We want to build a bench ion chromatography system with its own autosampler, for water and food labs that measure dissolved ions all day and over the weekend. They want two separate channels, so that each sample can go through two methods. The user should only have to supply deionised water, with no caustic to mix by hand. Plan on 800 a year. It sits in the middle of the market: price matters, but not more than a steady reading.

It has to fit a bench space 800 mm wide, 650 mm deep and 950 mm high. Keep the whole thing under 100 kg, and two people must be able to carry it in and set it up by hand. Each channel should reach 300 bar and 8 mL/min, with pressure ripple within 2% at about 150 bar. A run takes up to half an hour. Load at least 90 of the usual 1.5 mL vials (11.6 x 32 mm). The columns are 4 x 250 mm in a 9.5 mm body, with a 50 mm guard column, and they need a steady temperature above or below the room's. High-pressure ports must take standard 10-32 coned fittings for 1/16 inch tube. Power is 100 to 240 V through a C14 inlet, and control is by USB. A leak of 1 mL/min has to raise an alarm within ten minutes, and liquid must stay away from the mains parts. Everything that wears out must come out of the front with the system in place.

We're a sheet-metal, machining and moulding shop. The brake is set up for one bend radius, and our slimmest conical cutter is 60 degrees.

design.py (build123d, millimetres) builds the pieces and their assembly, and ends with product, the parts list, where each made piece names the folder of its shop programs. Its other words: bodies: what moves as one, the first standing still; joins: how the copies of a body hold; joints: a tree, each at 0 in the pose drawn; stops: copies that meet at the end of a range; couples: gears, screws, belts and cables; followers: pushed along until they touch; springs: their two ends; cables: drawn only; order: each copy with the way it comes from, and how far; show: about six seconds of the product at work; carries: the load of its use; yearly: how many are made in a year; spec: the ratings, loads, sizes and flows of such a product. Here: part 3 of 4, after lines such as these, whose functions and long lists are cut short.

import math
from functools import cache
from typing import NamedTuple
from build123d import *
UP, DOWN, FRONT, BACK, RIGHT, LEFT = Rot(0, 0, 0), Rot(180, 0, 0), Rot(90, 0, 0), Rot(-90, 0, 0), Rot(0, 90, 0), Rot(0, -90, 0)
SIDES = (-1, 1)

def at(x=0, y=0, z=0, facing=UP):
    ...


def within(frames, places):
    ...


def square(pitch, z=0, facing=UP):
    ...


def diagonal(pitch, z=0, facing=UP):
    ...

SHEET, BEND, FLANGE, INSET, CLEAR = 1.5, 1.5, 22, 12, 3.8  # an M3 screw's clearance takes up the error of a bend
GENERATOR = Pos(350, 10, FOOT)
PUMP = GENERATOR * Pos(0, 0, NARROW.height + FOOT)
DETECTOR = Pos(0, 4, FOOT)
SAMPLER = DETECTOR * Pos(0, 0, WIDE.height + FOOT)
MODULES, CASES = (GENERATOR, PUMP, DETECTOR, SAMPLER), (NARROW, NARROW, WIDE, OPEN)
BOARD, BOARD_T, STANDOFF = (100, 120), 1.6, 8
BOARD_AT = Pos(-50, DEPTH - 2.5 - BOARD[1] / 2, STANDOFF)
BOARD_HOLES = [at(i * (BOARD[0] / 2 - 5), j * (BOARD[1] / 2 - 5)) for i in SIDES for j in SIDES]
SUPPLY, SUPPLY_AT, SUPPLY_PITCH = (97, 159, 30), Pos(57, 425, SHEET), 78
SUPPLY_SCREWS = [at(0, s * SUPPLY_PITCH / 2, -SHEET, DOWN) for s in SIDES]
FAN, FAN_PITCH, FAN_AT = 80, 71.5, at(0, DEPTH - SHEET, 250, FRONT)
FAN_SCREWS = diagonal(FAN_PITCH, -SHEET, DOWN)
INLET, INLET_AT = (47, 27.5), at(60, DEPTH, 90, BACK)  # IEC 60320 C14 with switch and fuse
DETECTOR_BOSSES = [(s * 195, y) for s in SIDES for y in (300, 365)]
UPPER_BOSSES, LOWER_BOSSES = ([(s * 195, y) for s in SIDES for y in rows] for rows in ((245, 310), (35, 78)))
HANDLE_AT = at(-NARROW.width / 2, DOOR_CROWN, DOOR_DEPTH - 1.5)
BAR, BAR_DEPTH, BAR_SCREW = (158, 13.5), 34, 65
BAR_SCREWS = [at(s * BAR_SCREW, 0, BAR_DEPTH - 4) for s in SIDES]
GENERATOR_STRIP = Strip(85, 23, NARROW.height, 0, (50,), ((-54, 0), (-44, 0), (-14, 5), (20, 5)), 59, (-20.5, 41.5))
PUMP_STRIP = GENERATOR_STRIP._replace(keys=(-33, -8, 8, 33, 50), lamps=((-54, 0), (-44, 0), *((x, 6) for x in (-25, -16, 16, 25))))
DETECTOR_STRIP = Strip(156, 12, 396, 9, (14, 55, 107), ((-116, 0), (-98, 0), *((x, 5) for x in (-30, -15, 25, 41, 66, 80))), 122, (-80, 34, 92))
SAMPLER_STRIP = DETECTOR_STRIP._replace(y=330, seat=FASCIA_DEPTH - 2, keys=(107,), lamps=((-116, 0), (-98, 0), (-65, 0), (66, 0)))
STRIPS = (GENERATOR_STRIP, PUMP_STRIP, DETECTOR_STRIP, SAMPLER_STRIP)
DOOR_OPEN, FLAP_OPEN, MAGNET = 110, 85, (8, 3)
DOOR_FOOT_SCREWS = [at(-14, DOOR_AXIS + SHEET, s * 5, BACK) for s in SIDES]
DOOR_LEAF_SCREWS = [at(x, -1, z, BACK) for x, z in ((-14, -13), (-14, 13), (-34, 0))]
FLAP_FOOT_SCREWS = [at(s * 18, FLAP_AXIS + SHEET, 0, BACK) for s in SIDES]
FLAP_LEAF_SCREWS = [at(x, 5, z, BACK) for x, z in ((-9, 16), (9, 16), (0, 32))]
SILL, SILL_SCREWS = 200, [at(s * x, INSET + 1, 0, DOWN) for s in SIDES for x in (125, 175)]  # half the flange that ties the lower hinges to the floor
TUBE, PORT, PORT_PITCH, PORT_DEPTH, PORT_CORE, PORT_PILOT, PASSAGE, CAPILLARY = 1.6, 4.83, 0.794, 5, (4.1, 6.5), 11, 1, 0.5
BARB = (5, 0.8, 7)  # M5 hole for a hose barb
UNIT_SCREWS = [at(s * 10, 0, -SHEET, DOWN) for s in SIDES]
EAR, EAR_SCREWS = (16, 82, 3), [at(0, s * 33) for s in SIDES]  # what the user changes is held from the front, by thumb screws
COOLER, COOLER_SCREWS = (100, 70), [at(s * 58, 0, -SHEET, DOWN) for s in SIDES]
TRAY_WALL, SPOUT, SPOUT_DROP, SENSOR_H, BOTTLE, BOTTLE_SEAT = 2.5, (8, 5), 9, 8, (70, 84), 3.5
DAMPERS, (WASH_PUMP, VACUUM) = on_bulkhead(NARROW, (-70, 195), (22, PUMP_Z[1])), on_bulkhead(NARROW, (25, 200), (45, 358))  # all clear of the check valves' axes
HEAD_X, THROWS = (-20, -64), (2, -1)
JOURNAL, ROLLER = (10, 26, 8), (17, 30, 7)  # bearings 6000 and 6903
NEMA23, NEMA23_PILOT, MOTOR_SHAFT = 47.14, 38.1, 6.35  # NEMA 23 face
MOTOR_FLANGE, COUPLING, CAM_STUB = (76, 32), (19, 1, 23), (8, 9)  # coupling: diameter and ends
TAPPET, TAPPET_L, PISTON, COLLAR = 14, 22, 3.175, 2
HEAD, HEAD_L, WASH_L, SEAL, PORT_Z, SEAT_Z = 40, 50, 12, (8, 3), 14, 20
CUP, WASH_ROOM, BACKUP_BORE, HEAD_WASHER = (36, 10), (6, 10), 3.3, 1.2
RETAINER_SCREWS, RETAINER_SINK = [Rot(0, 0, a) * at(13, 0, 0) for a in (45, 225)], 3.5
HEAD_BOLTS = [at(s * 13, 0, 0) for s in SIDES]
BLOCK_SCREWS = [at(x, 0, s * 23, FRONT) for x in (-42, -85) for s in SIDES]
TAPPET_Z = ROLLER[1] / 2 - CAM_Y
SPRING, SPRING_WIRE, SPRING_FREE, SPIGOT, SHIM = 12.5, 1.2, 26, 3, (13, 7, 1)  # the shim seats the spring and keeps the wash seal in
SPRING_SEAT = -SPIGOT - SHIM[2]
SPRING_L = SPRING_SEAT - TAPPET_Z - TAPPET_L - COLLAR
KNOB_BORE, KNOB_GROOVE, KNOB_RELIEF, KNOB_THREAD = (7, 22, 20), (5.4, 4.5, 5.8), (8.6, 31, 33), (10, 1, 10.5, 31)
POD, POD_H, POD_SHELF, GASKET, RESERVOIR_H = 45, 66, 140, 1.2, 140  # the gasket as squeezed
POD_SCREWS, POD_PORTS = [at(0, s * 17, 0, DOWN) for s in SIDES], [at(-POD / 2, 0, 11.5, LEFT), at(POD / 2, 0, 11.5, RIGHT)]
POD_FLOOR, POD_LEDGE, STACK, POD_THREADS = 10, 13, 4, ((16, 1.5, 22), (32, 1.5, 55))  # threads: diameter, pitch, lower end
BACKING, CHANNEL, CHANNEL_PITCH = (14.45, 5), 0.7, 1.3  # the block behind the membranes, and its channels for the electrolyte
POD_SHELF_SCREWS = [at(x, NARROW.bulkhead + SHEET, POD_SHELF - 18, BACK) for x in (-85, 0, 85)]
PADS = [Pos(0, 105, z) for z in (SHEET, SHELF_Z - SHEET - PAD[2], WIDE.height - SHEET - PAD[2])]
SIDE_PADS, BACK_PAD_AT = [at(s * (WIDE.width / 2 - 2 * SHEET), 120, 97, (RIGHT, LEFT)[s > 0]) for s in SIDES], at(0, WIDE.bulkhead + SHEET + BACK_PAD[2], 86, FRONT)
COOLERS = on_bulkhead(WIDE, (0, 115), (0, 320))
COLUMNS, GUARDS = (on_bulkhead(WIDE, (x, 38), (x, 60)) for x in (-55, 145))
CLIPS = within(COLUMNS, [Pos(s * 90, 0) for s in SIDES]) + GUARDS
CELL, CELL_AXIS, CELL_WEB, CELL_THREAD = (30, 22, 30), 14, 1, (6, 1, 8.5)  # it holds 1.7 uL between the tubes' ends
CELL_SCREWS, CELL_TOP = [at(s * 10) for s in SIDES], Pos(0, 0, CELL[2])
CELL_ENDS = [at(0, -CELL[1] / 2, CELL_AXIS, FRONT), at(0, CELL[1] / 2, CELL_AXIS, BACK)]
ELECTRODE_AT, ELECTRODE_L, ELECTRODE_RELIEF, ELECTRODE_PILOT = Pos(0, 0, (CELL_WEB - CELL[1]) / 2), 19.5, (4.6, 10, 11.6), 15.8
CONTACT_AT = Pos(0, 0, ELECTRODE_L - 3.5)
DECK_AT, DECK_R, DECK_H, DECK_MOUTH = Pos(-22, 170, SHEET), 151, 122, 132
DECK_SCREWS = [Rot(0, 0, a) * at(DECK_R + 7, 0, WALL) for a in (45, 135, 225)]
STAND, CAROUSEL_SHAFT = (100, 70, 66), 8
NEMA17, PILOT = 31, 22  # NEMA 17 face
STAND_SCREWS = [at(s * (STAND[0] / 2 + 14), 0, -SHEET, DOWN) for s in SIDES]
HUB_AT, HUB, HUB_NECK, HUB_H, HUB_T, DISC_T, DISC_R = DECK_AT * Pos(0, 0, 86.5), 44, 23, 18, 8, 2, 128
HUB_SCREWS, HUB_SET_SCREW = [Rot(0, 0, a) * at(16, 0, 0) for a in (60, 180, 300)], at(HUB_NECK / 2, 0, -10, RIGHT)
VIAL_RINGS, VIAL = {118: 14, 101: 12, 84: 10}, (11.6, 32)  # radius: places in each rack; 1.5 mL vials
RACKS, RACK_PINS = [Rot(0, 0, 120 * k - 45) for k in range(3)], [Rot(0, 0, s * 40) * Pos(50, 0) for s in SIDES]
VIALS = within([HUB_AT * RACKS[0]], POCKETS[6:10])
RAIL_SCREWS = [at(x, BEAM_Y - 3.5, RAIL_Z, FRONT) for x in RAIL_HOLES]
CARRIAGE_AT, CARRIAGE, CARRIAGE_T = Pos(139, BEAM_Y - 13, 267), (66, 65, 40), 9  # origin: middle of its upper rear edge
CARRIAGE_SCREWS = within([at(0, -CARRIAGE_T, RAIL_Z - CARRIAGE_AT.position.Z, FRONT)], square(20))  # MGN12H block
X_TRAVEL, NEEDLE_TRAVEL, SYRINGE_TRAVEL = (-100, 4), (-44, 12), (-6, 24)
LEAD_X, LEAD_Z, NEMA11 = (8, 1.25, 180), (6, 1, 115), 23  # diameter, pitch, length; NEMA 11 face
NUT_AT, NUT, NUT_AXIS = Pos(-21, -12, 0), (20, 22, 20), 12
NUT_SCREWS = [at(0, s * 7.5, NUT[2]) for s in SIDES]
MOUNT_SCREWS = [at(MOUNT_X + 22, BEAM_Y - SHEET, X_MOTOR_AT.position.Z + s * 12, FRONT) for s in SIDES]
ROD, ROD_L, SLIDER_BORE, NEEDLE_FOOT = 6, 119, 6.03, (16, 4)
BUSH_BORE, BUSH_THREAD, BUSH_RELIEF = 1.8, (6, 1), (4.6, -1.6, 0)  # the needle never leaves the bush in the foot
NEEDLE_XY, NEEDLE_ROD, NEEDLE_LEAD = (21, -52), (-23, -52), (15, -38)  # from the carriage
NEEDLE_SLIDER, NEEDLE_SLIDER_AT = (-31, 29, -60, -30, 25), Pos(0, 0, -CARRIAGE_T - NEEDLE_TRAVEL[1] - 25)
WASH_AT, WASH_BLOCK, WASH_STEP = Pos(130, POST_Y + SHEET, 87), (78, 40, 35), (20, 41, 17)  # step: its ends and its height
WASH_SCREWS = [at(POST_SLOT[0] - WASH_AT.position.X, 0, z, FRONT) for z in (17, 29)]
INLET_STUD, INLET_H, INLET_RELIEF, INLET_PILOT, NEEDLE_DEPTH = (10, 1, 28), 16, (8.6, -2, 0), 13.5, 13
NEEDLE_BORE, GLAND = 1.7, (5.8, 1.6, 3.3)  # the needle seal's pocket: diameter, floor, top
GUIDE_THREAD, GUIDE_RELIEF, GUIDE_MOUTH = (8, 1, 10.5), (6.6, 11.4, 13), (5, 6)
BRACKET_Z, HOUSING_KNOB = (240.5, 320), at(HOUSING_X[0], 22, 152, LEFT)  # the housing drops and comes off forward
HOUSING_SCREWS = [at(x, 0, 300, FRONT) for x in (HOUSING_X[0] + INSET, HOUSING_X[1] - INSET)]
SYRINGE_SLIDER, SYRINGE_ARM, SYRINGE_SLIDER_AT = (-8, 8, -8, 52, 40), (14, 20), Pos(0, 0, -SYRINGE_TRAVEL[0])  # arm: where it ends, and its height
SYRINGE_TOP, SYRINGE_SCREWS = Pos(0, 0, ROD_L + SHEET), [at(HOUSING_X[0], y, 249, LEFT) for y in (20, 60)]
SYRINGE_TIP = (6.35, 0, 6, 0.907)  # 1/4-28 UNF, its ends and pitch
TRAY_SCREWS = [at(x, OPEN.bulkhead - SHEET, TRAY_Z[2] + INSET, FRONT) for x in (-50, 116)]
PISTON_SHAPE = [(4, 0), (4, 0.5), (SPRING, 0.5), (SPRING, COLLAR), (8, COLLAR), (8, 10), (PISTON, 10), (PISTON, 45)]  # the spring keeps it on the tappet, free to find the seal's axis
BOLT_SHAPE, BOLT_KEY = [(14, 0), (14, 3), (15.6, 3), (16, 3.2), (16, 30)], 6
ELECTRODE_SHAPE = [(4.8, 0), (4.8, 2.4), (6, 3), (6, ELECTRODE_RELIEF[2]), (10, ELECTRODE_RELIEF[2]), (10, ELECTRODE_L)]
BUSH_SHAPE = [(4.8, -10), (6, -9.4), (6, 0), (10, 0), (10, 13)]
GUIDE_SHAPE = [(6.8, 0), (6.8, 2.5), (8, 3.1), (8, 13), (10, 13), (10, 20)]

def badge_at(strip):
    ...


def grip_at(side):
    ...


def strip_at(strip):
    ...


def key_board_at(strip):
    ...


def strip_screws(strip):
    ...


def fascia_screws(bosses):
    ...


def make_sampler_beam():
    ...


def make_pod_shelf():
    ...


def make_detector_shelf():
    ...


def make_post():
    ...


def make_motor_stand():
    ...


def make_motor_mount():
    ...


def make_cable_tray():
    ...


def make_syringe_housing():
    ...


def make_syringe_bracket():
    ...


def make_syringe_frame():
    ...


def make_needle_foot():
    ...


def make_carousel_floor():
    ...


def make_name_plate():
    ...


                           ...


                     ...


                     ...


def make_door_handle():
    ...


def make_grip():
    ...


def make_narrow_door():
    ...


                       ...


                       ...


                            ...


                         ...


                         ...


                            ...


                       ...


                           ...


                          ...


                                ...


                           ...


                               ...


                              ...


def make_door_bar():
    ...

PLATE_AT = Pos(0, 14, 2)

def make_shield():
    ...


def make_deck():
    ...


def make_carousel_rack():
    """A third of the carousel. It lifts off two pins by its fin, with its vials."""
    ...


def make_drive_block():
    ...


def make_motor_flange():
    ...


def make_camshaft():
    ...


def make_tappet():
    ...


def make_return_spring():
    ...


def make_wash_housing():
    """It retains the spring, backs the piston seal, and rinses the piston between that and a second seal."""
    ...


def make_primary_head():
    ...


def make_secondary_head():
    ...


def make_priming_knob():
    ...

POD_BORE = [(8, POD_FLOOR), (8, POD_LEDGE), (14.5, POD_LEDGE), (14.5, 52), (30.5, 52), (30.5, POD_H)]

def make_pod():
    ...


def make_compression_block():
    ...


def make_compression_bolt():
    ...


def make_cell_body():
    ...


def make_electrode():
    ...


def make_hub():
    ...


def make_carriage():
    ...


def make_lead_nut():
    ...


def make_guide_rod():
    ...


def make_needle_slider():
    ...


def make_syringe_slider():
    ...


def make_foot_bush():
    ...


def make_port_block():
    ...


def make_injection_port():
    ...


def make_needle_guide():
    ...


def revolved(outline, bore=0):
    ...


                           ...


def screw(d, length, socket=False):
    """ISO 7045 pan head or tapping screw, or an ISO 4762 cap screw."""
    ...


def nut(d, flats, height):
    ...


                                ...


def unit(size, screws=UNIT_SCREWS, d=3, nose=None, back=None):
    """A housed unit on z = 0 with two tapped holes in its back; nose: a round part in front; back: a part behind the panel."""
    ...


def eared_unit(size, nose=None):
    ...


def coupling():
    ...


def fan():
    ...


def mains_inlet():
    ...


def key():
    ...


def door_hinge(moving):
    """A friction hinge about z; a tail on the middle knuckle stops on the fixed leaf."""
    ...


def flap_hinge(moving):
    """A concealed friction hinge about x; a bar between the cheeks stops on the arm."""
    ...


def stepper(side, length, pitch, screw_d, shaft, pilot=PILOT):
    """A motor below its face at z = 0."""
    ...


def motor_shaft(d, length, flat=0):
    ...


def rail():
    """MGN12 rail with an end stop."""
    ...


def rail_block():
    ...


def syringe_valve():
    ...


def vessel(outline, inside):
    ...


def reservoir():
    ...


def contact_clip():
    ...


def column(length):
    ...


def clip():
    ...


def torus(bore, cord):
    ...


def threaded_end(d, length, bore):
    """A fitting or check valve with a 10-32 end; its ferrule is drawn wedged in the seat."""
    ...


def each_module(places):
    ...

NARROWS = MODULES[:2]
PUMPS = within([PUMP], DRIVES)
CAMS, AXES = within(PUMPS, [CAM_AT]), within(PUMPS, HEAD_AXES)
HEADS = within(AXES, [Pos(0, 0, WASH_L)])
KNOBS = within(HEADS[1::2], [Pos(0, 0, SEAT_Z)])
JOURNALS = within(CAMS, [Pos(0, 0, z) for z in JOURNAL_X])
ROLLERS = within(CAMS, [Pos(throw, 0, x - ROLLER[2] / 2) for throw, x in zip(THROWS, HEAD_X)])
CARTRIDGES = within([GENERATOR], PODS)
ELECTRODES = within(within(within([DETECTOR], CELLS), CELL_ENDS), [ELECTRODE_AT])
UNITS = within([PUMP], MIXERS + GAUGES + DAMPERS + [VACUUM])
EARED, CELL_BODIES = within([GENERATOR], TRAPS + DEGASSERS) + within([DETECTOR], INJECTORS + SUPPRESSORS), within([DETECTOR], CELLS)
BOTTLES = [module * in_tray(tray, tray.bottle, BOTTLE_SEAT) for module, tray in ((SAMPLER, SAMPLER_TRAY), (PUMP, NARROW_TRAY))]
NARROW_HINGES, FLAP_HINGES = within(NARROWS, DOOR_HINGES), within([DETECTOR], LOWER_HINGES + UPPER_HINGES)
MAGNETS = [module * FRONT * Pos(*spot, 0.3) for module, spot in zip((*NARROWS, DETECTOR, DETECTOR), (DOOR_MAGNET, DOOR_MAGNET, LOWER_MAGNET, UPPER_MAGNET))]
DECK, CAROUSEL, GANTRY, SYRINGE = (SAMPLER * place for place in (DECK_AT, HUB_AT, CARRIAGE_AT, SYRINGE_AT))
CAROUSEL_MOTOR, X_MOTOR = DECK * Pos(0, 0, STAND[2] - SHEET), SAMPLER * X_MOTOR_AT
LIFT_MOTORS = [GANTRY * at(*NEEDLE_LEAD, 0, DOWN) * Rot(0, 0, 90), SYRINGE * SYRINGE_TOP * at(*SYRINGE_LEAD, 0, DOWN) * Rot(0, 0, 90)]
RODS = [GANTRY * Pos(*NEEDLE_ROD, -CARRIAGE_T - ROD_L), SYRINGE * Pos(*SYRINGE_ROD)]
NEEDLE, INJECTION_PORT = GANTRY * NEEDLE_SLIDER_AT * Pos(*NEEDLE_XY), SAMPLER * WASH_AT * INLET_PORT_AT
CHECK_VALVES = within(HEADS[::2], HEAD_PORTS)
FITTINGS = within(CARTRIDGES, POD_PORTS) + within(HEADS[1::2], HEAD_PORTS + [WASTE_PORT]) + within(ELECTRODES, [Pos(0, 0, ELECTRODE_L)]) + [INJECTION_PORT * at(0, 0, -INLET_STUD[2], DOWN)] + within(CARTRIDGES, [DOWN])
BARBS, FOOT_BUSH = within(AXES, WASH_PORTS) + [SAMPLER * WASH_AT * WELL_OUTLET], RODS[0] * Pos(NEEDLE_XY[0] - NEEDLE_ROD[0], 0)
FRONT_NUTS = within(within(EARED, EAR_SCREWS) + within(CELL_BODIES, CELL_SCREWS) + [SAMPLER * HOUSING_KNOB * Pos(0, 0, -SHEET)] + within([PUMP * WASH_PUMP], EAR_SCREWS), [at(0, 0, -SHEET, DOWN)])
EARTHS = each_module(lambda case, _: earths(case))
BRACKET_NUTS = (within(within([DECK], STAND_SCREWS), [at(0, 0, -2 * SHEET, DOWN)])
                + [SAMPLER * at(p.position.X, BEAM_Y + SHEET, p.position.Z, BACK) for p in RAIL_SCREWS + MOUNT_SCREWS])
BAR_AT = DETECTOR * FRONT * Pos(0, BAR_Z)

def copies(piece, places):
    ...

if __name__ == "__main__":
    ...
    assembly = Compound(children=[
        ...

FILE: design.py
        *copies(ring(4.2, 3, 0, STANDOFF), within(MODULES, within([BOARD_AT * Pos(0, 0, -STANDOFF)], BOARD_HOLES))),  # Standoff
        *copies(screw(3, 6), within(MODULES, within([BOARD_AT * Pos(0, 0, BOARD_T)], BOARD_HOLES))),  # Board screw
        *copies(unit(SUPPLY, SUPPLY_SCREWS), within(MODULES, [SUPPLY_AT])),  # Power supply
        *copies(screw(3, 4), within(MODULES, within([SUPPLY_AT], SUPPLY_SCREWS))),  # Supply screw
        *copies(fan(), within(MODULES, [FAN_AT])),  # Fan
        *copies(screw(4.8, 13), within(MODULES, within([FAN_AT], FAN_SCREWS))),  # Fan screw
        *copies(mains_inlet(), within(MODULES, [INLET_AT])),  # Mains inlet
        *copies(ring(4, 0, 0, 10), EARTHS),  # Earth stud
        *copies(nut(4, 7, 3.2), within(EARTHS, [Pos(0, 0, SHEET + 1.3)])),  # Earth nut

        *copies(ring(8, 4.3, 0, 0.5), within(EARTHS, [Pos(0, 0, SHEET + 0.8)])),  # Earth washer
        *copies(ring(8, 4.3, 0, 0.8), within(EARTHS, [Pos(0, 0, SHEET)])),  # Earth lug
        GENERATOR * strip_at(GENERATOR_STRIP) * make_generator_strip(),  # Generator strip
        PUMP * strip_at(PUMP_STRIP) * make_pump_strip(),  # Pump strip
        DETECTOR * strip_at(DETECTOR_STRIP) * make_detector_strip(),  # Detector strip
        SAMPLER * strip_at(SAMPLER_STRIP) * make_sampler_strip(),  # Sampler strip
        GENERATOR * strip_at(GENERATOR_STRIP) * key_board_at(GENERATOR_STRIP) * make_generator_key_board(),  # Generator key board
        PUMP * strip_at(PUMP_STRIP) * key_board_at(PUMP_STRIP) * make_pump_key_board(),  # Pump key board
        DETECTOR * strip_at(DETECTOR_STRIP) * key_board_at(DETECTOR_STRIP) * make_detector_key_board(),  # Detector key board
        SAMPLER * strip_at(SAMPLER_STRIP) * key_board_at(SAMPLER_STRIP) * make_sampler_key_board(),  # Sampler key board
        *copies(key(), each_module(lambda _, s: [strip_at(s) * key_board_at(s) * Pos(x, 0, BOARD_T) for x in s.keys])),  # Key
        *copies(screw(2.2, 6.5), each_module(lambda _, s: [strip_at(s) * key_board_at(s) * at(x, 0, 0, DOWN) for x in s.posts])),  # Key board screw
        *copies(screw(2.9, 9.5), each_module(lambda _, s: within([strip_at(s)], strip_screws(s)))),  # Strip screw
        *copies(make_shield(), each_module(lambda _, s: [FRONT * badge_at(s)])),  # Shield
        *copies(make_name_plate(), each_module(lambda _, s: [FRONT * badge_at(s) * PLATE_AT])),  # Name plate
        *copies(make_narrow_door(), within(NARROWS, [FRONT])),  # Narrow door
        *copies(make_door_handle(), within(NARROWS, [FRONT * HANDLE_AT])),  # Door handle
        *copies(door_hinge(False), NARROW_HINGES),  # Door hinge
        *copies(door_hinge(True), NARROW_HINGES),  # Door hinge leaf
        *copies(screw(3, 5), within(NARROW_HINGES, DOOR_FOOT_SCREWS)),  # Door hinge screw
        *copies(screw(2.9, 9.5), within(NARROW_HINGES, DOOR_LEAF_SCREWS) + within(FLAP_HINGES, FLAP_LEAF_SCREWS)),  # Leaf screw
        *copies(ring(MAGNET[0], 0, 0, MAGNET[1]), MAGNETS),  # Magnet
        DETECTOR * FRONT * make_lower_door(),  # Lower door
        DETECTOR * FRONT * make_upper_door(),  # Upper door
        *copies(make_grip(), [DETECTOR * FRONT * grip_at(s) for s in SIDES]),  # Grip
        *copies(flap_hinge(False), FLAP_HINGES),  # Flap hinge
        *copies(flap_hinge(True), FLAP_HINGES),  # Flap hinge leaf
        *copies(screw(3, 5), within(FLAP_HINGES, FLAP_FOOT_SCREWS)),  # Flap hinge screw
        *copies(screw(3, 5), within([DETECTOR], SILL_SCREWS)),  # Sill screw
        BAR_AT * make_door_bar(),  # Door bar
        *copies(screw(4, 35), within([BAR_AT], BAR_SCREWS)),  # Bar screw
        *copies(clinch_nut(4, 5.4, 7.9), [BAR_AT * at(s * BAR_SCREW, 0, -SHEET, DOWN) for s in SIDES] + within([DECK], square(NEMA23, STAND[2]))),  # Clinch nut
        DETECTOR * FRONT * make_detector_fascia(),  # Detector fascia
        SAMPLER * FRONT * make_upper_fascia(),  # Upper fascia
        SAMPLER * FRONT * make_lower_fascia(),  # Lower fascia
        *copies(screw(2.9, 9.5), within([DETECTOR], fascia_screws(DETECTOR_BOSSES)) + within([SAMPLER], fascia_screws(UPPER_BOSSES + LOWER_BOSSES))),  # Fascia screw
        GENERATOR * make_pod_shelf(),  # Pod shelf
        *copies(screw(3, 5), within([GENERATOR], POD_SHELF_SCREWS)),  # Shelf screw
        *copies(make_pod(), CARTRIDGES),  # Pod
        *copies(screw(4, 10), within(CARTRIDGES, within(POD_SCREWS, [Pos(0, 0, SHEET)]))),  # Pod screw
        *copies(revolved([(TUBE - 0.01, -30), (TUBE - 0.01, 0), (6, 0), (6, POD_LEDGE - POD_FLOOR)]), within(CARTRIDGES, [Pos(0, 0, POD_FLOOR)])),  # Cathode
        *copies(ring(14.3, 0, 0, STACK + 0.6), within(CARTRIDGES, [Pos(0, 0, POD_LEDGE)])),  # Membrane stack
        *copies(make_compression_block(), within(CARTRIDGES, [Pos(0, 0, POD_LEDGE + STACK)])),  # Compression block
        *copies(make_compression_bolt(), within(CARTRIDGES, [Pos(0, 0, POD_LEDGE + STACK + BACKING[1])])),  # Compression bolt
        *copies(ring(40, 32, 0, 1.5), within(CARTRIDGES, [Pos(0, 0, POD_H)])),  # Reservoir gasket
        *copies(reservoir(), within(CARTRIDGES, [Pos(0, 0, POD_H + GASKET)])),  # Reservoir
        *copies(eared_unit((30, 50, 26)), EARED[0:2]),  # Trap column
        *copies(eared_unit((36, 50, 22)), EARED[2:4]),  # Degasser
        *copies(eared_unit((45, 45, 75), (28, 25)), EARED[4:6]),  # Injection valve
        *copies(eared_unit((120, 45, 45)), EARED[6:8]),  # Suppressor
        *copies(revolved([(3, -8), (3, 0), (6, 0), (6, 5), (12, 5), (12, 7.5)]), within(EARED, within(EAR_SCREWS, [Pos(0, 0, EAR[2])])) + [SAMPLER * HOUSING_KNOB]
                + within([PUMP * WASH_PUMP], within(EAR_SCREWS, [Pos(0, 0, EAR[2])]))),  # Thumb screw
        *copies(clinch_nut(3, 4.2, 6.3), FRONT_NUTS),  # Unit nut
        *copies(unit((40, 40, 30), nose=(14, 8)), UNITS[0:2]),  # Proportioning valve
        *copies(unit((30, 24, 20), nose=(19, 18)), UNITS[2:4]),  # Pressure transducer
        *copies(unit((40, 40, 30)), UNITS[4:6]),  # Pulse damper
        PUMP * WASH_PUMP * eared_unit((40, 40, 30), (30, 12)),  # Wash pump
        UNITS[6] * unit((90, 30, 30)),  # Vacuum degasser
        *copies(make_cell_body(), CELL_BODIES),  # Cell body
        *copies(screw(3, 35), within(CELL_BODIES, within([CELL_TOP], CELL_SCREWS))),  # Cell screw
        *copies(revolved([(3, -6), (3, 0), (6, 0), (6, 5)]), within(CELL_BODIES, [CELL_TOP])),  # Thermistor
        *copies(screw(3, 8), within(UNITS, UNIT_SCREWS) + within(within([DETECTOR], COOLERS), COOLER_SCREWS) + within(within([DETECTOR], CLIPS), [at(0, 0, -SHEET, DOWN)])),  # Unit screw
        *copies(make_electrode(), ELECTRODES),  # Electrode
        *copies(contact_clip(), within(ELECTRODES, [CONTACT_AT])),  # Contact clip
        *copies(unit((128, 80, 10), COOLER_SCREWS, back=(*COOLER, 110)), within([DETECTOR], COOLERS)),  # Cooler
        *copies(clip(), within([DETECTOR], CLIPS)),  # Column clip
        *copies(column(250), within([DETECTOR], COLUMNS)),  # Column
        *copies(column(50), within([DETECTOR], GUARDS)),  # Guard column
        DETECTOR * make_detector_shelf(),  # Detector shelf
        *copies(make_insulation_pad(), within([DETECTOR], PADS)),  # Insulation pad
        *copies(make_side_pad(), within([DETECTOR], SIDE_PADS)),  # Side pad
        DETECTOR * BACK_PAD_AT * make_back_pad(),  # Back pad
        *copies(make_drive_block(), PUMPS),  # Drive block
        *copies(screw(4, 12, True), within(PUMPS, within(BLOCK_SCREWS, [Pos(0, 0, SHEET)]))),  # Block screw
        *copies(make_motor_flange(), CAMS),  # Motor flange
        *copies(stepper(56.4, 76, NEMA23, 5, MOTOR_SHAFT, NEMA23_PILOT), within(CAMS, [at(0, 0, MOTOR_FLANGE[1], DOWN)])),  # Pump motor
        *copies(motor_shaft(MOTOR_SHAFT, 17), within(CAMS, [at(0, 0, MOTOR_FLANGE[1], DOWN)])),  # Pump motor shaft
        *copies(screw(4, 45, True), within(CAMS, square(NEMA23, MOTOR_FLANGE[1] + 5))),  # Pump motor screw
        *copies(make_camshaft(), CAMS),  # Camshaft
        *copies(coupling(), CAMS),  # Coupling
        *copies(ring(14.8, JOURNAL[0], 0, JOURNAL[2]), JOURNALS),  # Journal inner ring
        *copies(ring(JOURNAL[1], 15, 0, JOURNAL[2]), JOURNALS),  # Journal outer ring
        *copies(ring(21.2, ROLLER[0], 0, ROLLER[2]), ROLLERS),  # Roller inner ring
        *copies(ring(ROLLER[1], 21.4, 0, ROLLER[2]), ROLLERS),  # Roller outer ring
        *copies(make_tappet(), within(AXES, [Pos(0, 0, TAPPET_Z)])),  # Tappet
        *copies(revolved(PISTON_SHAPE), within(AXES, [Pos(0, 0, TAPPET_Z + TAPPET_L)])),  # Piston
        *copies(make_return_spring(), within(AXES, [Pos(0, 0, SPRING_SEAT - SPRING_L)])),  # Return spring
        *copies(ring(*SHIM[:2], SPRING_SEAT, -SPIGOT), AXES),  # Seal shim
        *copies(make_wash_housing(), AXES),  # Wash housing
        *copies(screw(3, 16, True), within(AXES, within(RETAINER_SCREWS, [Pos(0, 0, WASH_L - RETAINER_SINK)]))),  # Retainer screw
        *copies(ring(SEAL[0], PISTON, 0, SEAL[1]), within(AXES, [Pos(0, 0, -SPIGOT)])),  # Wash seal
        *copies(revolved([(BARB[0], -5), (BARB[0], 0), (7, 0), (7, 3), (2.6, 3), (2.6, 6), (3.4, 6), (2.4, 10)], 1.5), BARBS),  # Hose barb
        *copies(ring(SEAL[0], PISTON, 0, SEAL[1]), HEADS),  # Piston seal
        *copies(make_primary_head(), HEADS[::2]),  # Primary head
        *copies(make_secondary_head(), HEADS[1::2]),  # Secondary head
        *copies(ring(11, 5.3, 0, HEAD_WASHER), within(HEADS, within([Pos(0, 0, HEAD_L)], HEAD_BOLTS))),  # Head washer
        *copies(screw(5, 80, True), within(HEADS, within([Pos(0, 0, HEAD_L + HEAD_WASHER)], HEAD_BOLTS))),  # Head screw
        *copies(threaded_end(12, 20, PASSAGE), CHECK_VALVES[::2]),  # Inlet check valve
        *copies(threaded_end(12, 20, PASSAGE), CHECK_VALVES[1::2]),  # Check valve
        *copies(threaded_end(9.5, 11, TUBE), FITTINGS),  # Fitting
        *copies(make_priming_knob(), KNOBS),  # Priming knob
        *copies(torus(5, 1), within(KNOBS, [Pos(0, 0, sum(KNOB_GROOVE[1:]) / 2)])),  # Knob seal
        DECK * make_deck(),  # Deck
        *copies(screw(3, 5), within([DECK], DECK_SCREWS)),  # Deck screw
        *copies(screw(3, 8), within([SAMPLER * WASH_AT], within(WASH_SCREWS, [Pos(0, 0, SHEET)]))),  # Post screw
        DECK * make_motor_stand(),  # Motor stand
        CAROUSEL_MOTOR * stepper(56.4, 56, NEMA23, 5, CAROUSEL_SHAFT, NEMA23_PILOT),  # Carousel motor
        CAROUSEL_MOTOR * motor_shaft(CAROUSEL_SHAFT, 21, 0.5),  # Carousel motor shaft
        *copies(screw(4, 10, True), within([CAROUSEL_MOTOR], square(NEMA23, -5, DOWN))),  # Carousel motor screw
        *copies(clinch_nut(3, 4.2, 6.3), BRACKET_NUTS),  # Bracket nut

        *copies(screw(3, 5, True), within([X_MOTOR], diagonal(NEMA17, SHEET)) + within([SYRINGE * SYRINGE_TOP], UNIT_SCREWS)),  # Motor screw
        CAROUSEL * make_hub(),  # Hub
        CAROUSEL * HUB_SET_SCREW * ring(4, 0, -8, 0),  # Set screw
        CAROUSEL * make_carousel_floor(),  # Carousel floor
        *copies(screw(3, 8), within([CAROUSEL], within(HUB_SCREWS, [at(0, 0, -DISC_T, DOWN)]))),  # Disc screw
        *copies(ring(4.2, 3, 0, STANDOFF), within([CAROUSEL * Pos(0, 0, -DISC_T)], within(RACKS, RACK_PINS))),  # Rack pin
        *copies(make_carousel_rack(), within([CAROUSEL], RACKS)),  # Carousel rack
        *copies(vessel([(VIAL[0], 0), (VIAL[0], 22), (9, 24), (9, 26), (11, 26), (11, VIAL[1])], [(9.6, 1), (9.6, 21), (5, 24), (5, VIAL[1])]), within([SAMPLER], VIALS)),  # Vial
        SAMPLER * make_sampler_beam(),  # Sampler beam

        SAMPLER * rail(),  # Rail
        GANTRY * rail_block(),  # Rail block
        *copies(screw(3, 8, True), within([SAMPLER], RAIL_SCREWS)),  # Rail screw
        GANTRY * make_carriage(),  # Carriage
        *copies(screw(3, 12, True), within([GANTRY], CARRIAGE_SCREWS)),  # Carriage screw
        GANTRY * Pos(*NEEDLE_ROD) * screw(3, 16, True),  # Rod top screw
        GANTRY * NUT_AT * make_lead_nut(),  # Lead nut
        *copies(screw(3, 25, True), within([GANTRY * NUT_AT], NUT_SCREWS)),  # Nut screw
        SAMPLER * make_motor_mount(),  # Motor mount
        X_MOTOR * stepper(42, 22, NEMA17, 3, LEAD_X[0]),  # Traverse motor
        X_MOTOR * motor_shaft(LEAD_X[0], LEAD_X[2]),  # Traverse screw
        *copies(stepper(28, 32, NEMA11, 2.5, LEAD_Z[0]), LIFT_MOTORS),  # Lift motor
        *copies(motor_shaft(LEAD_Z[0], LEAD_Z[2]), LIFT_MOTORS),  # Lift screw
        *copies(screw(2.5, 12, True), within(LIFT_MOTORS[:1], diagonal(NEMA11, CARRIAGE_T))),  # Needle motor screw
        *copies(screw(2.5, 5, True), within(LIFT_MOTORS[1:], diagonal(NEMA11, SHEET))),  # Syringe motor screw
        *copies(make_guide_rod(), RODS),  # Guide rod
        *copies(screw(3, 8), [RODS[0] * at(0, 0, -NEEDLE_FOOT[1], DOWN), RODS[1] * at(0, 0, -SHEET, DOWN), RODS[1] * SYRINGE_TOP]),  # Rod screw
        GANTRY * NEEDLE_SLIDER_AT * make_needle_slider(),  # Needle slider
        NEEDLE * revolved([(1.6, -84), (1.6, -25), (18, -25), (18, 0), (6, 0), (6, NEEDLE_SLIDER[4] - 1)], 0.5),  # Needle
        RODS[0] * make_needle_foot(),  # Needle foot
        FOOT_BUSH * make_foot_bush(),  # Foot bush
        FOOT_BUSH * at(0, 0, -NEEDLE_FOOT[1], DOWN) * nut(6, 10, 5.2),  # Bush nut
        SAMPLER * make_post(),  # Post
        SAMPLER * WASH_AT * make_port_block(),  # Port block
        INJECTION_PORT * make_injection_port(),  # Injection port
        INJECTION_PORT * at(0, 0, -WASH_STEP[2], DOWN) * nut(10, 16, 8.4),  # Port nut
        INJECTION_PORT * Pos(0, 0, GLAND[1]) * ring(5, 1.3, 0, 2),  # Needle seal
        INJECTION_PORT * Pos(0, 0, GLAND[2]) * make_needle_guide(),  # Needle guide
        SAMPLER * make_syringe_housing(),  # Syringe housing
        SAMPLER * make_syringe_bracket(),  # Syringe bracket
        SYRINGE * make_syringe_frame(),  # Syringe frame
        SYRINGE * SYRINGE_SLIDER_AT * make_syringe_slider(),  # Syringe slider
        SYRINGE * SYRINGE_TOP * vessel([(9, -63.5), (9, 0), (SYRINGE_TIP[0], 0), (SYRINGE_TIP[0], SYRINGE_TIP[2])], [(3.3, -63.5), (3.3, -2), (1, -2), (1, SYRINGE_TIP[2])]),  # Syringe barrel
        SYRINGE * SYRINGE_SLIDER_AT * Pos(0, 0, SYRINGE_ARM[1]) * revolved([(3, -8), (3, 0), (8, 0), (8, 7), (3.26, 7), (3.26, 67)]),  # Syringe plunger
        SYRINGE * SYRINGE_TOP * syringe_valve(),  # Syringe valve
        SAMPLER * make_cable_tray(),  # Cable tray
        *copies(screw(3, 5), within([SAMPLER], within([DECK_AT], STAND_SCREWS) + TRAY_SCREWS + MOUNT_SCREWS + SYRINGE_SCREWS + HOUSING_SCREWS)),  # Bracket screw
        *copies(vessel([(BOTTLE[0], 0), (BOTTLE[0], 68), (40, 76), (40, BOTTLE[1])], [(BOTTLE[0] - 2, 1), (BOTTLE[0] - 2, 67), (4, 82), (4, BOTTLE[1])]), BOTTLES),  # Wash bottle
    ])


# ---- The product
GREY, PAINT, DARK = "#d8d8d4 plastic", "#d8d8d4 paint", "#2e2b2e plastic"
STEEL, GALVANISED, ALLOY, SHELL = "steel DC01", "galvanised steel DX51D", "aluminium 6061-T6", "PC-ABS V0"
PEEK = "PPS-GF40"
MADE = [
    (STEEL, PAINT, "Narrow chassis, Detector chassis, Sampler chassis, Narrow cover, Detector cover, Sampler cover, Narrow frame, Detector frame, Sampler frame, "
                   "Generator bulkhead, Pump bulkhead, Detector bulkhead, Detector shelf, Pod shelf, Post, Syringe housing"),
    (STEEL, "#2a2826 paint", "Cable tray"),
    (STEEL, "#6e6b68 paint", "Sampler bulkhead"),
    (GALVANISED, "zinc steel", "Narrow rear panel, Detector rear panel, Sampler rear panel, Sampler beam, Motor stand, Motor mount, Syringe frame, Syringe bracket"),
    (SHELL, GREY, "Narrow door, Door handle, Upper door, Lower door, Grip, Detector fascia, Upper fascia, Lower fascia, Deck"),
    (SHELL, DARK, "Generator strip, Pump strip, Detector strip, Sampler strip, Door bar"),
    ("ABS", "#6f93cc plastic", "Shield"),
    ("aluminium 5052-H32", "#eeeeea paint", "Name plate"),
    ("aluminium 5052-H32", "black anodised aluminium", "Carousel floor"),
    ("PP", DARK, "Carousel rack, Syringe tray"),
    ("PP", GREY, "Narrow tray, Detector tray, Shelf tray, Sampler tray"),
    ("rubber EPDM", "black rubber", "Narrow lip, Detector lip, Syringe lip"),
    (ALLOY, "aluminium", "Drive block, Motor flange, Hub, Carriage"),
    ("alloy steel 42CrMo4", "blackened steel", "Camshaft"),
    ("stainless steel 420", "stainless steel", "Tappet"),
    ("stainless steel 304", "stainless steel", "Guide rod, Needle foot"),
    ("stainless steel 316", "stainless steel", "Electrode, Needle guide"),
    ("spring steel", "steel", "Return spring"),
    (PEEK, "black plastic", "Primary head, Secondary head, Wash housing, Priming knob"),
    (PEEK, "#c9b694 plastic", "Pod, Compression block, Compression bolt, Cell body, Injection port, Foot bush"),
    ("acetal (POM)", "#e8e8e4 plastic", "Lead nut, Needle slider, Syringe slider, Port block"),
    ("foam", "dark grey foam", "Insulation pad, Side pad, Back pad"),
    ("FR4", "green", "Generator control board, Pump control board, Detector control board, Sampler control board, "
                     "Generator key board, Pump key board, Detector key board, Sampler key board"),
]
STANDARD = {  # set screws and the screws of the drives are set with thread locker, and the head screws to 1.5 N m
    "ISO7045 M3x4": "Supply screw", "ISO7045 M3x5": "Case screw, Door hinge screw, Flap hinge screw, Shelf screw, Bracket screw, Deck screw, Sill screw", "ISO7045 M3x6": "Board screw",
    "ISO7045 M3x8": "Unit screw, Post screw, Disc screw, Rod screw", "TAPPING 4.8x13": "Fan screw", "ISO7045 M4x10": "Pod screw", "ISO7045 M4x35": "Bar screw",
    "TAPPING 2.2x6.5": "Key board screw", "TAPPING 2.9x9.5": "Strip screw, Leaf screw, Fascia screw, Sensor screw", "ISO4026 M4x8": "Set screw", "ISO7045 M3x35": "Cell screw",
    "ISO4762 M2.5x5 A2": "Syringe motor screw", "ISO4762 M2.5x12 A2": "Needle motor screw", "ISO4762 M3x5": "Motor screw", "ISO4762 M3x8": "Rail screw",
    "ISO4762 M3x12 A2": "Carriage screw", "ISO4762 M3x25 A2": "Nut screw", "ISO4762 M4x12": "Block screw", "ISO4762 M4x45": "Pump motor screw", "ISO4762 M5x80 A2": "Head screw",
    "FOOT 32x16": "Small foot", "FOOT 40x16": "Large foot", "STANDOFF M3x8": "Standoff, Rack pin", "STUD M4x10": "Earth stud", "ISO4032 M4": "Earth nut", "CLINCH M4": "Clinch nut",
    "CLINCH M3": "Bracket nut, Unit nut", "ISO4762 M4x10": "Carousel motor screw", "ISO4762 M3x16 A2": "Rod top screw, Retainer screw", "ISO4032 M10x1 A2": "Port nut", "ISO4032 M6x1 A2": "Bush nut",
    "MAGNET 8x3": "Magnet", "ORING 5x1": "Knob seal", "BEARING 6000": "Journal inner ring, Journal outer ring", "BEARING 6903": "Roller inner ring, Roller outer ring",
}
COARSE = {2.5: 0.45, 3: 0.5, 4: 0.7, 5: 0.8, 6: 1}


def thread(place, d, z0, z1, pitch=None, male=False):
    return {"male": male, "d": d, "pitch": pitch or COARSE[d], "from": (place * Pos(0, 0, z0)).position, "to": (place * Pos(0, 0, z1)).position}


def taps(places, d=3, z0=-SHEET, z1=-SHEET - 8, pitch=None):
    return [thread(p, d, z0, z1, pitch) for p in places]


def bought(name, material, finish, grams, threads=(), **more):
    return {"bought": name, "material": material, "finish": finish, "grams": grams, "threads": list(threads), **more}


def pair(first, second, name, material, finish, grams, threads=((), ()), moving="stainless steel"):
    return {first: bought(name, material, finish, grams[0], threads[0]), second: bought(name, "stainless steel 304", moving, grams[1], threads[1])}


FERRULE = [thread(UP, PORT, 2, 0.5 - PORT_DEPTH, PORT_PITCH, True)]
PIECES = {
    **{name: {"folder": name.lower().replace(" ", "_"), "material": material, "finish": finish} for material, finish, names in MADE for name in names.split(", ")},
    **{name: {"bought": size} for size, names in STANDARD.items() for name in names.split(", ")},
    "Grommet": bought("split grommet for a 20 mm hole", "rubber", "black rubber", 2),
    "Drain elbow": bought("push-on hose elbow 8 mm", "rubber EPDM", "black rubber", 2),
    "Leak sensor": bought("optical leak sensor 5 V", "PPSU", "black plastic", 4),
    "Thumb screw": bought("knurled thumb screw DIN 464 M3x8", "stainless steel 303", "stainless steel", 3, [thread(UP, 3, 0, -8, male=True)]),
    "Hose barb": bought("hose barb M5 for 1/16 inch bore, with sealing ring", "PP", "white plastic", 0.3, [thread(UP, BARB[0], 0, -5, male=True)]),
    "Power supply": bought("enclosed power supply 100-240 V to 24 V 150 W, covered terminals", "aluminium 5052-H32", "aluminium", 400, taps(SUPPLY_SCREWS)),
    "Fan": bought("fan 80 x 25, 24 V 2 W", "PBT-GF30", "black plastic", 80),
    "Mains inlet": bought("snap-in IEC 60320 C14 inlet with switch and 4 A fuse, 250 V", "PA6 V0", "black plastic", 35),
    "Earth washer": bought("toothed lock washer DIN 6798 M4", "spring steel", "zinc steel", 0.1),
    "Earth lug": bought("earth tag M4 with push-on tabs", "copper", "tin", 0.3),
    "Key": bought("tactile switch 6 x 6 with round cap", "PA6", "#dcdcdc plastic", 1),
    **pair("Door hinge", "Door hinge leaf", "torque hinge 40 mm, 0.3 N m, 110 degree stop", "stainless steel 304", "stainless steel", (25, 15), (taps(DOOR_FOOT_SCREWS, z1=-SHEET - 2.6), ())),
    **pair("Flap hinge", "Flap hinge leaf", "concealed torque hinge, 0.4 N m, 85 degree stop", "stainless steel 304", "stainless steel", (20, 15), (taps(FLAP_FOOT_SCREWS, z1=-SHEET - 4), ())),
    "Cathode": bought("platinum mesh electrode on a screen pack, with 1/16 inch lead pin", "stainless steel 316", "silver", 0.4),
    "Membrane stack": bought("stack of 20 cation exchange membranes", "rubber EPDM", "#b9803c plastic", 2),
    "Reservoir gasket": bought("flat gasket 32 x 40 x 1.5", "rubber EPDM", "black rubber", 1),
    "Reservoir": bought("vented 0.7 L electrolyte bottle with platinum anode", "HDPE", "white plastic", 900, [thread(UP, 32, 0, -12, 1.5, True)]),
    "Trap column": bought("regenerated trap column 24 V", PEEK, "#c9b694 plastic", 60),
    "Degasser": bought("high-pressure tube degasser", PEEK, "black plastic", 90),
    "Proportioning valve": bought("two-inlet proportioning solenoid valve 24 V 3 W", PEEK, "#c9b694 plastic", 150, taps(UNIT_SCREWS)),
    "Pressure transducer": bought("flow-through pressure transducer 41 MPa, 5 V, 0-400 mV", PEEK, "black plastic", 70, taps(UNIT_SCREWS)),
    "Injection valve": bought("six-port injection valve, 60 degrees, with 20 uL loop and 24 V 10 W actuator", PEEK, "black plastic", 450),
    "Suppressor": bought("electrolytic membrane suppressor 4 mm", PEEK, "#30507c plastic", 300),
    "Pulse damper": bought("diaphragm pulse damper 41 MPa, 1.5 uL a bar", PEEK, "black plastic", 200, taps(UNIT_SCREWS)),
    "Wash pump": bought("peristaltic pump 24 V 3 W", "PA6", "black plastic", 90),
    "Vacuum degasser": bought("two-channel vacuum degasser with its pump, 24 V 4 W", PEEK, "black plastic", 220, taps(UNIT_SCREWS)),
    "Thermistor": bought("NTC thermistor 10k in an M3 stud", "stainless steel 304", "stainless steel", 1.5, [thread(UP, 3, 0, -6, male=True)]),
    "Contact clip": bought("10 mm fuse clip with solder tag", "phosphor bronze", "tin", 0.8, flexible=True),
    "Cooler": bought("air-to-air thermoelectric unit 24 V 40 W that heats and cools, with fans, air thermistor and thermal fuse", ALLOY, "aluminium", 900, taps(COOLER_SCREWS)),
    "Column clip": bought("tube clip 9.5 mm", "PA6", "black plastic", 2, taps([DOWN], 3, 0, -7)),
    "Column": bought("anion exchange column 4 x 250", PEEK, "#c9b694 plastic", 40),
    "Guard column": bought("guard column 4 x 50", PEEK, "#c9b694 plastic", 15),
    **pair("Pump motor", "Pump motor shaft", "stepper motor NEMA 23, 24 V 2.8 A 1.9 N m, 6.35 x 17 shaft, with index sensor", "mild steel S235", "black paint", (1000, 7)),
    "Coupling": bought("Oldham coupling 19 x 22 with clamp hubs, bores 8 and 6.35, 1.7 N m", ALLOY, "aluminium", 13),
    "Head washer": bought("conical spring washer DIN 6796 M5", "stainless spring steel 301", "stainless steel", 0.7),
    "Seal shim": bought("shim ring DIN 988 7 x 13 x 1", "stainless steel 304", "stainless steel", 0.7),
    "Wash seal": bought("low-pressure UHMW-PE lip seal 1/8 inch", "HDPE", "white plastic", 0.2),
    "Piston": bought("sapphire piston 1/8 inch in a stainless holder, 45 long", "glass", "clear", 5),
    "Piston seal": bought("spring-energised UHMW-PE piston seal 1/8 inch", "HDPE", "white plastic", 0.2),
    "Inlet check valve": bought("ruby ball inlet check valve, passing from a 1/4-28 port for 1/8 inch tube to its 10-32 end", PEEK, "#c9b694 plastic", 4, FERRULE),
    "Check valve": bought("ruby ball outlet check valve, passing from its 10-32 end to a port for 1/16 inch tube", PEEK, "#c9b694 plastic", 4, FERRULE),
    "Fitting": bought("finger-tight fitting 10-32 for 1/16 inch tube", PEEK, "#c9b694 plastic", 1, FERRULE),
    **pair("Carousel motor", "Carousel motor shaft", "stepper motor NEMA 23, 24 V 0.6 N m, 8 mm shaft, with index sensor", "mild steel S235", "black paint", (550, 12)),
    **pair("Traverse motor", "Traverse screw", "stepper motor NEMA 17, 24 V 0.12 N m, with M8 lead screw", "mild steel S235", "black paint", (130, 60),  # it stalls at 115 N
           (taps(square(NEMA17), 3, 0, -5), [thread(UP, LEAD_X[0], 2, LEAD_X[2], LEAD_X[1], True)])),
    **pair("Lift motor", "Lift screw", "stepper motor NEMA 11, 24 V, with M6 lead screw", "mild steel S235", "black paint", (110, 25),
           (taps(square(NEMA11), 2.5, 0, -5), [thread(UP, LEAD_Z[0], 2, LEAD_Z[2], LEAD_Z[1], True)])),
    **pair("Rail", "Rail block", "linear guide MGN12H, 255 long, with end stop", "stainless steel 420", "stainless steel", (165, 55), ((), taps(CARRIAGE_SCREWS, 3, -CARRIAGE_T, -CARRIAGE_T - 3.5))),
    **pair("Syringe barrel", "Syringe plunger", "glass syringe 250 uL, 30 mm stroke, 1/4-28 tip", "glass", "clear", (10, 6), ([thread(UP, *SYRINGE_TIP, True)], [thread(UP, 3, 0, -8, male=True)])),
    "Syringe valve": bought("three-way solenoid valve 24 V 2 W", PEEK, "black plastic", 45, taps(UNIT_SCREWS) + [thread(UP, *SYRINGE_TIP)]),
    "Needle": bought("sampling needle 1/16 inch with M6 hub", PEEK, "#8c8c86 plastic", 9, [thread(UP, 6, 0, NEEDLE_SLIDER[4] - 1, male=True)]),
    "Needle seal": bought("needle port seal 5 x 1.3 x 2 for a 1/16 inch needle", "rubber EPDM", "black rubber", 0.05),
    "Vial": bought("sample vial 1.5 mL", "glass", "clear", 3, prop=True),
    "Wash bottle": bought("wash bottle 250 mL with vented cap", "HDPE", "white plastic", 250),
}
for name, threads in {
    "Secondary head": taps([at(0, 0, HEAD_L)], KNOB_THREAD[0], 0, -KNOB_BORE[2], 1), "Priming knob": [thread(UP, KNOB_THREAD[0], *KNOB_THREAD[2:], KNOB_THREAD[1], True)],
    "Pod": [thread(UP, POD_THREADS[0][0], POD_THREADS[0][2], POD_BORE[3][1], 1.5)], "Compression bolt": [thread(UP, POD_THREADS[0][0], BOLT_SHAPE[1][1], BOLT_SHAPE[-1][1], 1.5, True)],
    "Cell body": taps(CELL_ENDS, CELL_THREAD[0], 0, -CELL_THREAD[2]), "Electrode": [thread(UP, *ELECTRODE_SHAPE[2], ELECTRODE_RELIEF[1], 1, True)],
    "Injection port": [thread(UP, INLET_STUD[0], INLET_RELIEF[1], -INLET_STUD[2], 1, True), thread(UP, GUIDE_THREAD[0], INLET_H, INLET_H - GUIDE_THREAD[2], 1)],
    "Needle guide": [thread(UP, *GUIDE_SHAPE[2], GUIDE_RELIEF[1], 1, True)], "Foot bush": [thread(UP, *BUSH_SHAPE[1], BUSH_RELIEF[1], 1, True)],
}.items():
    PIECES[name]["threads"] = threads


def n(name, *numbers):
    return [f"{name}-{k}" for k in numbers]


def nth(name, k, per=1):
    """The k-th set of copies, counted from 0; per is the size of each set, or a list of their sizes."""
    sizes = [per] * (k + 1) if isinstance(per, int) else per
    return n(name, *range(sum(sizes[:k]) + 1, sum(sizes[:k + 1]) + 1))


def nth_places(places, k, per): return places[k * per:(k + 1) * per]


def spot(place, x=0, y=0, z=0):
    return (place * Pos(x, y, z)).position


def named(part):
    """The copy of a case part in each module."""
    return [f"Narrow {part}-1", f"Narrow {part}-2", f"Detector {part}-1", f"Sampler {part}-1"]


TITLES = ("Generator", "Pump", "Detector", "Sampler")
TRAY_NAMES = named("tray") + ["Syringe tray-1"]
KEY_COUNTS = [len(strip.keys) for strip in STRIPS]
FRONTS = ("Narrow door-1", "Narrow door-2", "Detector fascia-1", "Upper fascia-1")
DOORS, FLAPS = ("generator door", "pump door"), ("lower door", "upper door")
EAST, WEST, AFT, FORE, ABOVE, BELOW = [1, 0, 0], [-1, 0, 0], [0, 1, 0], [0, -1, 0], [0, 0, 1], [0, 0, -1]

BODIES = {"frame": []}
JOINTS, STOPS, JOINS = [], [], []


def joint(name, kind, place, axis, copies, on="frame", **more):
    BODIES[name] = copies
    JOINTS.append({"name": name, "type": kind, "on": on, "moves": name, "at": place.position, "axis": axis, **more})

def stop(name, value, first, second):
    STOPS.append({"joint": name, "at": value, "between": [first, second]})


def join(firsts, seconds, how):
    JOINS.extend([first, seconds[k * len(seconds) // len(firsts)], how] for k, first in enumerate(firsts))

for k in range(2):
    hinge, leaf = f"Door hinge-{2 * k + 1}", f"Door hinge leaf-{2 * k + 1}"
    joint(DOORS[k], "hinge", NARROW_HINGES[2 * k], ABOVE, [f"{p}-{k + 1}" for p in ("Narrow door", "Door handle", "Shield", "Name plate", "Magnet")]
          + nth("Door hinge leaf", k, 2) + nth("Leaf screw", k, 6), range=[0, DOOR_OPEN], holds_by=[hinge, leaf])
    stop(DOORS[k], 0, f"Narrow door-{k + 1}", f"Narrow frame-{k + 1}")
    stop(DOORS[k], DOOR_OPEN, hinge, leaf)
    hinge, leaf, door = f"Flap hinge-{2 * k + 1}", f"Flap hinge leaf-{2 * k + 1}", FLAPS[k].capitalize() + "-1"
    joint(FLAPS[k], "hinge", FLAP_HINGES[2 * k], (EAST, WEST)[k], [door, f"Grip-{k + 1}", f"Magnet-{k + 3}"]
          + nth("Flap hinge leaf", k, 2) + nth("Leaf screw", k + 2, 6), range=[0, FLAP_OPEN], holds_by=[hinge, leaf])
    stop(FLAPS[k], 0, door, "Detector frame-1")
    stop(FLAPS[k], FLAP_OPEN, hinge, leaf)
    joint(f"pump {k + 1}", "hinge", CAMS[k], EAST, [f"{p}-{k + 1}" for p in ("Camshaft", "Pump motor shaft", "Coupling")] + nth("Journal inner ring", k, 2) + nth("Roller inner ring", k, 2))
    joint(f"prime {k + 1}", "screw", KNOBS[k], FORE, [f"Priming knob-{k + 1}", f"Knob seal-{k + 1}"], pitch=KNOB_THREAD[1], range=[0, 360 * KNOB_BORE[2] / KNOB_THREAD[1]], comes_out=True)
    stop(f"prime {k + 1}", 0, f"Priming knob-{k + 1}", f"Secondary head-{k + 1}")
for k in range(4):
    joint(f"roller {k + 1}", "hinge", ROLLERS[k], EAST, [f"Roller outer ring-{k + 1}"], on=f"pump {k // 2 + 1}")
    joint(f"piston {k + 1}", "slide", AXES[k], FORE, [f"Tappet-{k + 1}", f"Piston-{k + 1}"], range=[s * abs(THROWS[k % 2]) for s in SIDES])
joint("carousel", "hinge", CAROUSEL, ABOVE, ["Hub-1", "Carousel floor-1", "Carousel motor shaft-1", "Set screw-1"] + nth("Disc screw", 0, 3)
      + nth("Rack pin", 0, 6) + nth("Carousel rack", 0, 3) + nth("Vial", 0, len(VIALS)))
# The three lead screw drives find their zero against a stop, without light barriers
joint("traverse", "hinge", X_MOTOR, EAST, ["Traverse screw-1"], range=[-360 * t / LEAD_X[1] for t in X_TRAVEL[::-1]])
joint("carriage", "slide", GANTRY, EAST, ["Carriage-1", "Rail block-1", "Lead nut-1", "Lift motor-1", "Guide rod-1", "Needle foot-1", "Foot bush-1", "Bush nut-1", "Rod screw-1", "Rod top screw-1"]
      + nth("Carriage screw", 0, 4) + n("Nut screw", 1, 2) + n("Needle motor screw", 1, 2), range=X_TRAVEL)
joint("lift", "hinge", LIFT_MOTORS[0], ABOVE, ["Lift screw-1"], on="carriage", range=[-360 * t / LEAD_Z[1] for t in NEEDLE_TRAVEL[::-1]])
joint("needle", "slide", NEEDLE, ABOVE, ["Needle slider-1", "Needle-1"], on="carriage", range=NEEDLE_TRAVEL)
joint("draw", "hinge", LIFT_MOTORS[1], ABOVE, ["Lift screw-2"], range=[-360 * t / LEAD_Z[1] for t in SYRINGE_TRAVEL[::-1]])
joint("plunger", "slide", SYRINGE, ABOVE, ["Syringe slider-1", "Syringe plunger-1"], range=SYRINGE_TRAVEL)
for name, travel, ends in (("carriage", X_TRAVEL, (("Carriage-1", "Motor mount-1"), ("Rail block-1", "Rail-1"))),
                           ("needle", NEEDLE_TRAVEL, (("Needle-1", "Foot bush-1"), ("Needle slider-1", "Carriage-1"))),
                           ("plunger", SYRINGE_TRAVEL, (("Syringe slider-1", "Syringe frame-1"), ("Syringe plunger-1", "Syringe barrel-1")))):
    for value, end in zip(travel, ends):
        stop(name, value, *end)

FEET = nth("Small foot", 0, 8) + nth("Large foot", 0, 8)
join(FEET, named("chassis"), "glue")
join(FEET[4:8] + FEET[12:], named("cover")[::2], "rests")
join(nth("Standoff", 0, 16), named("chassis"), "press")
join(nth("Earth stud", 0, 12), [named(part)[k] for k in range(4) for part in ("rear panel", "chassis", "cover")], "press")
join(nth("Mains inlet", 0, 4), named("rear panel"), "snap")
join(nth("Shield", 0, 4), FRONTS, "glue")
join(nth("Name plate", 0, 4), nth("Shield", 0, 4), "glue")
join(n("Door handle", 1, 2) + n("Grip", 1, 2), [*FRONTS[:2], "Lower door-1", "Upper door-1"], "glue")
join(nth("Magnet", 0, 4), [*FRONTS[:2], "Lower door-1", "Upper door-1"], "glue")
join(nth("Clinch nut", 0, 6), ["Detector frame-1", "Motor stand-1", "Motor stand-1"], "press")
join(nth("Bracket nut", 0, 8), ["Motor stand-1"] + ["Sampler beam-1"] * 3, "press")
join(n("Insulation pad", 1, 2, 3), ["Detector chassis-1", "Detector shelf-1", "Detector cover-1"], "glue")
join(n("Side pad", 1, 2), ["Detector shelf-1"], "glue")
join(["Back pad-1"], ["Detector bulkhead-1"], "glue")
join(TRAY_NAMES + ["Shelf tray-1"], [*named("chassis")[:2], "Insulation pad-1", *["Sampler chassis-1"] * 2, "Detector shelf-1"], "rests")
join(nth("Drain elbow", 0, 5), TRAY_NAMES, "press")
join(n("Narrow lip", 1, 2) + n("Detector lip", 1, 2) + ["Syringe lip-1"], ["Generator bulkhead-1", "Pump bulkhead-1", *["Detector bulkhead-1"] * 2, "Sampler frame-1"], "glue")
join(nth("Unit nut", 0, 23), ["Generator bulkhead-1"] * 8 + ["Detector bulkhead-1"] * 12 + ["Syringe frame-1"] + ["Pump bulkhead-1"] * 2, "press")
join(nth("Rack pin", 0, 6), ["Carousel floor-1"], "press")
join(nth("Column clip", 0, 6), n("Column", 1, 1, 2, 2) + n("Guard column", 1, 2), "snap")
join(nth("Contact clip", 0, 4), nth("Electrode", 0, 4), "clamp")
join(n("Coupling", 1, 2, 1, 2), n("Camshaft", 1, 2) + n("Pump motor shaft", 1, 2), "clamp")
join(nth("Journal inner ring", 0, 4), n("Camshaft", 1, 2), "press")
join(nth("Roller inner ring", 0, 4), n("Camshaft", 1, 2), "press")
join(n("Journal outer ring", 1, 3), n("Motor flange", 1, 2), "press")
join(nth("Carousel rack", 0, 3), ["Carousel floor-1"], "rests")
join(nth("Vial", 0, len(VIALS)), ["Carousel rack-1"], "rests")
join(n("Wash bottle", 1, 2), ["Sampler tray-1", "Narrow tray-2"], "rests")
for k, title in enumerate(TITLES):
    join(nth("Key", k, KEY_COUNTS), [f"{title} key board-1"], "solder")


# Order of assembly
def put(names, way=None, travel=30):
    return {"put": [names] if isinstance(names, str) else names, **({"from": way, "travel": travel} if way else {})}


def group(name, way, travel, *steps):
    return [{"group": name, "steps": list(steps)}, put("@" + name, way, travel)]


def strip_steps(k):
    board = group(f"key board {k + 1}", AFT, 30, put(f"{TITLES[k]} key board-1"), put(nth("Key", k, KEY_COUNTS), FORE, 10))
    return [*group(f"strip {k + 1}", FORE, 30, put(f"{TITLES[k]} strip-1"), *board, put(nth("Key board screw", k, [len(s.posts) for s in STRIPS]), AFT)), put(nth("Strip screw", k, 2), AFT)]


def badge_steps(k):
    return [put(nth("Shield", k), FORE), put(nth("Name plate", k), FORE)]


def door_steps(k, door, grip, hinge, *more):
    hinges = [put(n(hinge, j) + n(hinge + " leaf", j), AFT) for j in (2 * (k % 2) + 1, 2 * (k % 2) + 2)]
    return group((DOORS + FLAPS)[k], FORE, 80, put(door), put(grip, FORE), *more, put(nth("Magnet", k), AFT), *hinges, put(nth("Leaf screw", k, 6), AFT))


def earth_steps(k, outside, inside):
    return [put(nth("Earth stud", k), outside), *[put(nth("Earth " + part, k), inside) for part in ("lug", "washer", "nut")]]


def tray_steps(k):
    return [*group(f"tray {k + 1}", ABOVE, 420, put(TRAY_NAMES[k]), put(nth("Leak sensor", k), ABOVE), put(nth("Sensor screw", k), ABOVE)), put(nth("Drain elbow", k), BELOW)]
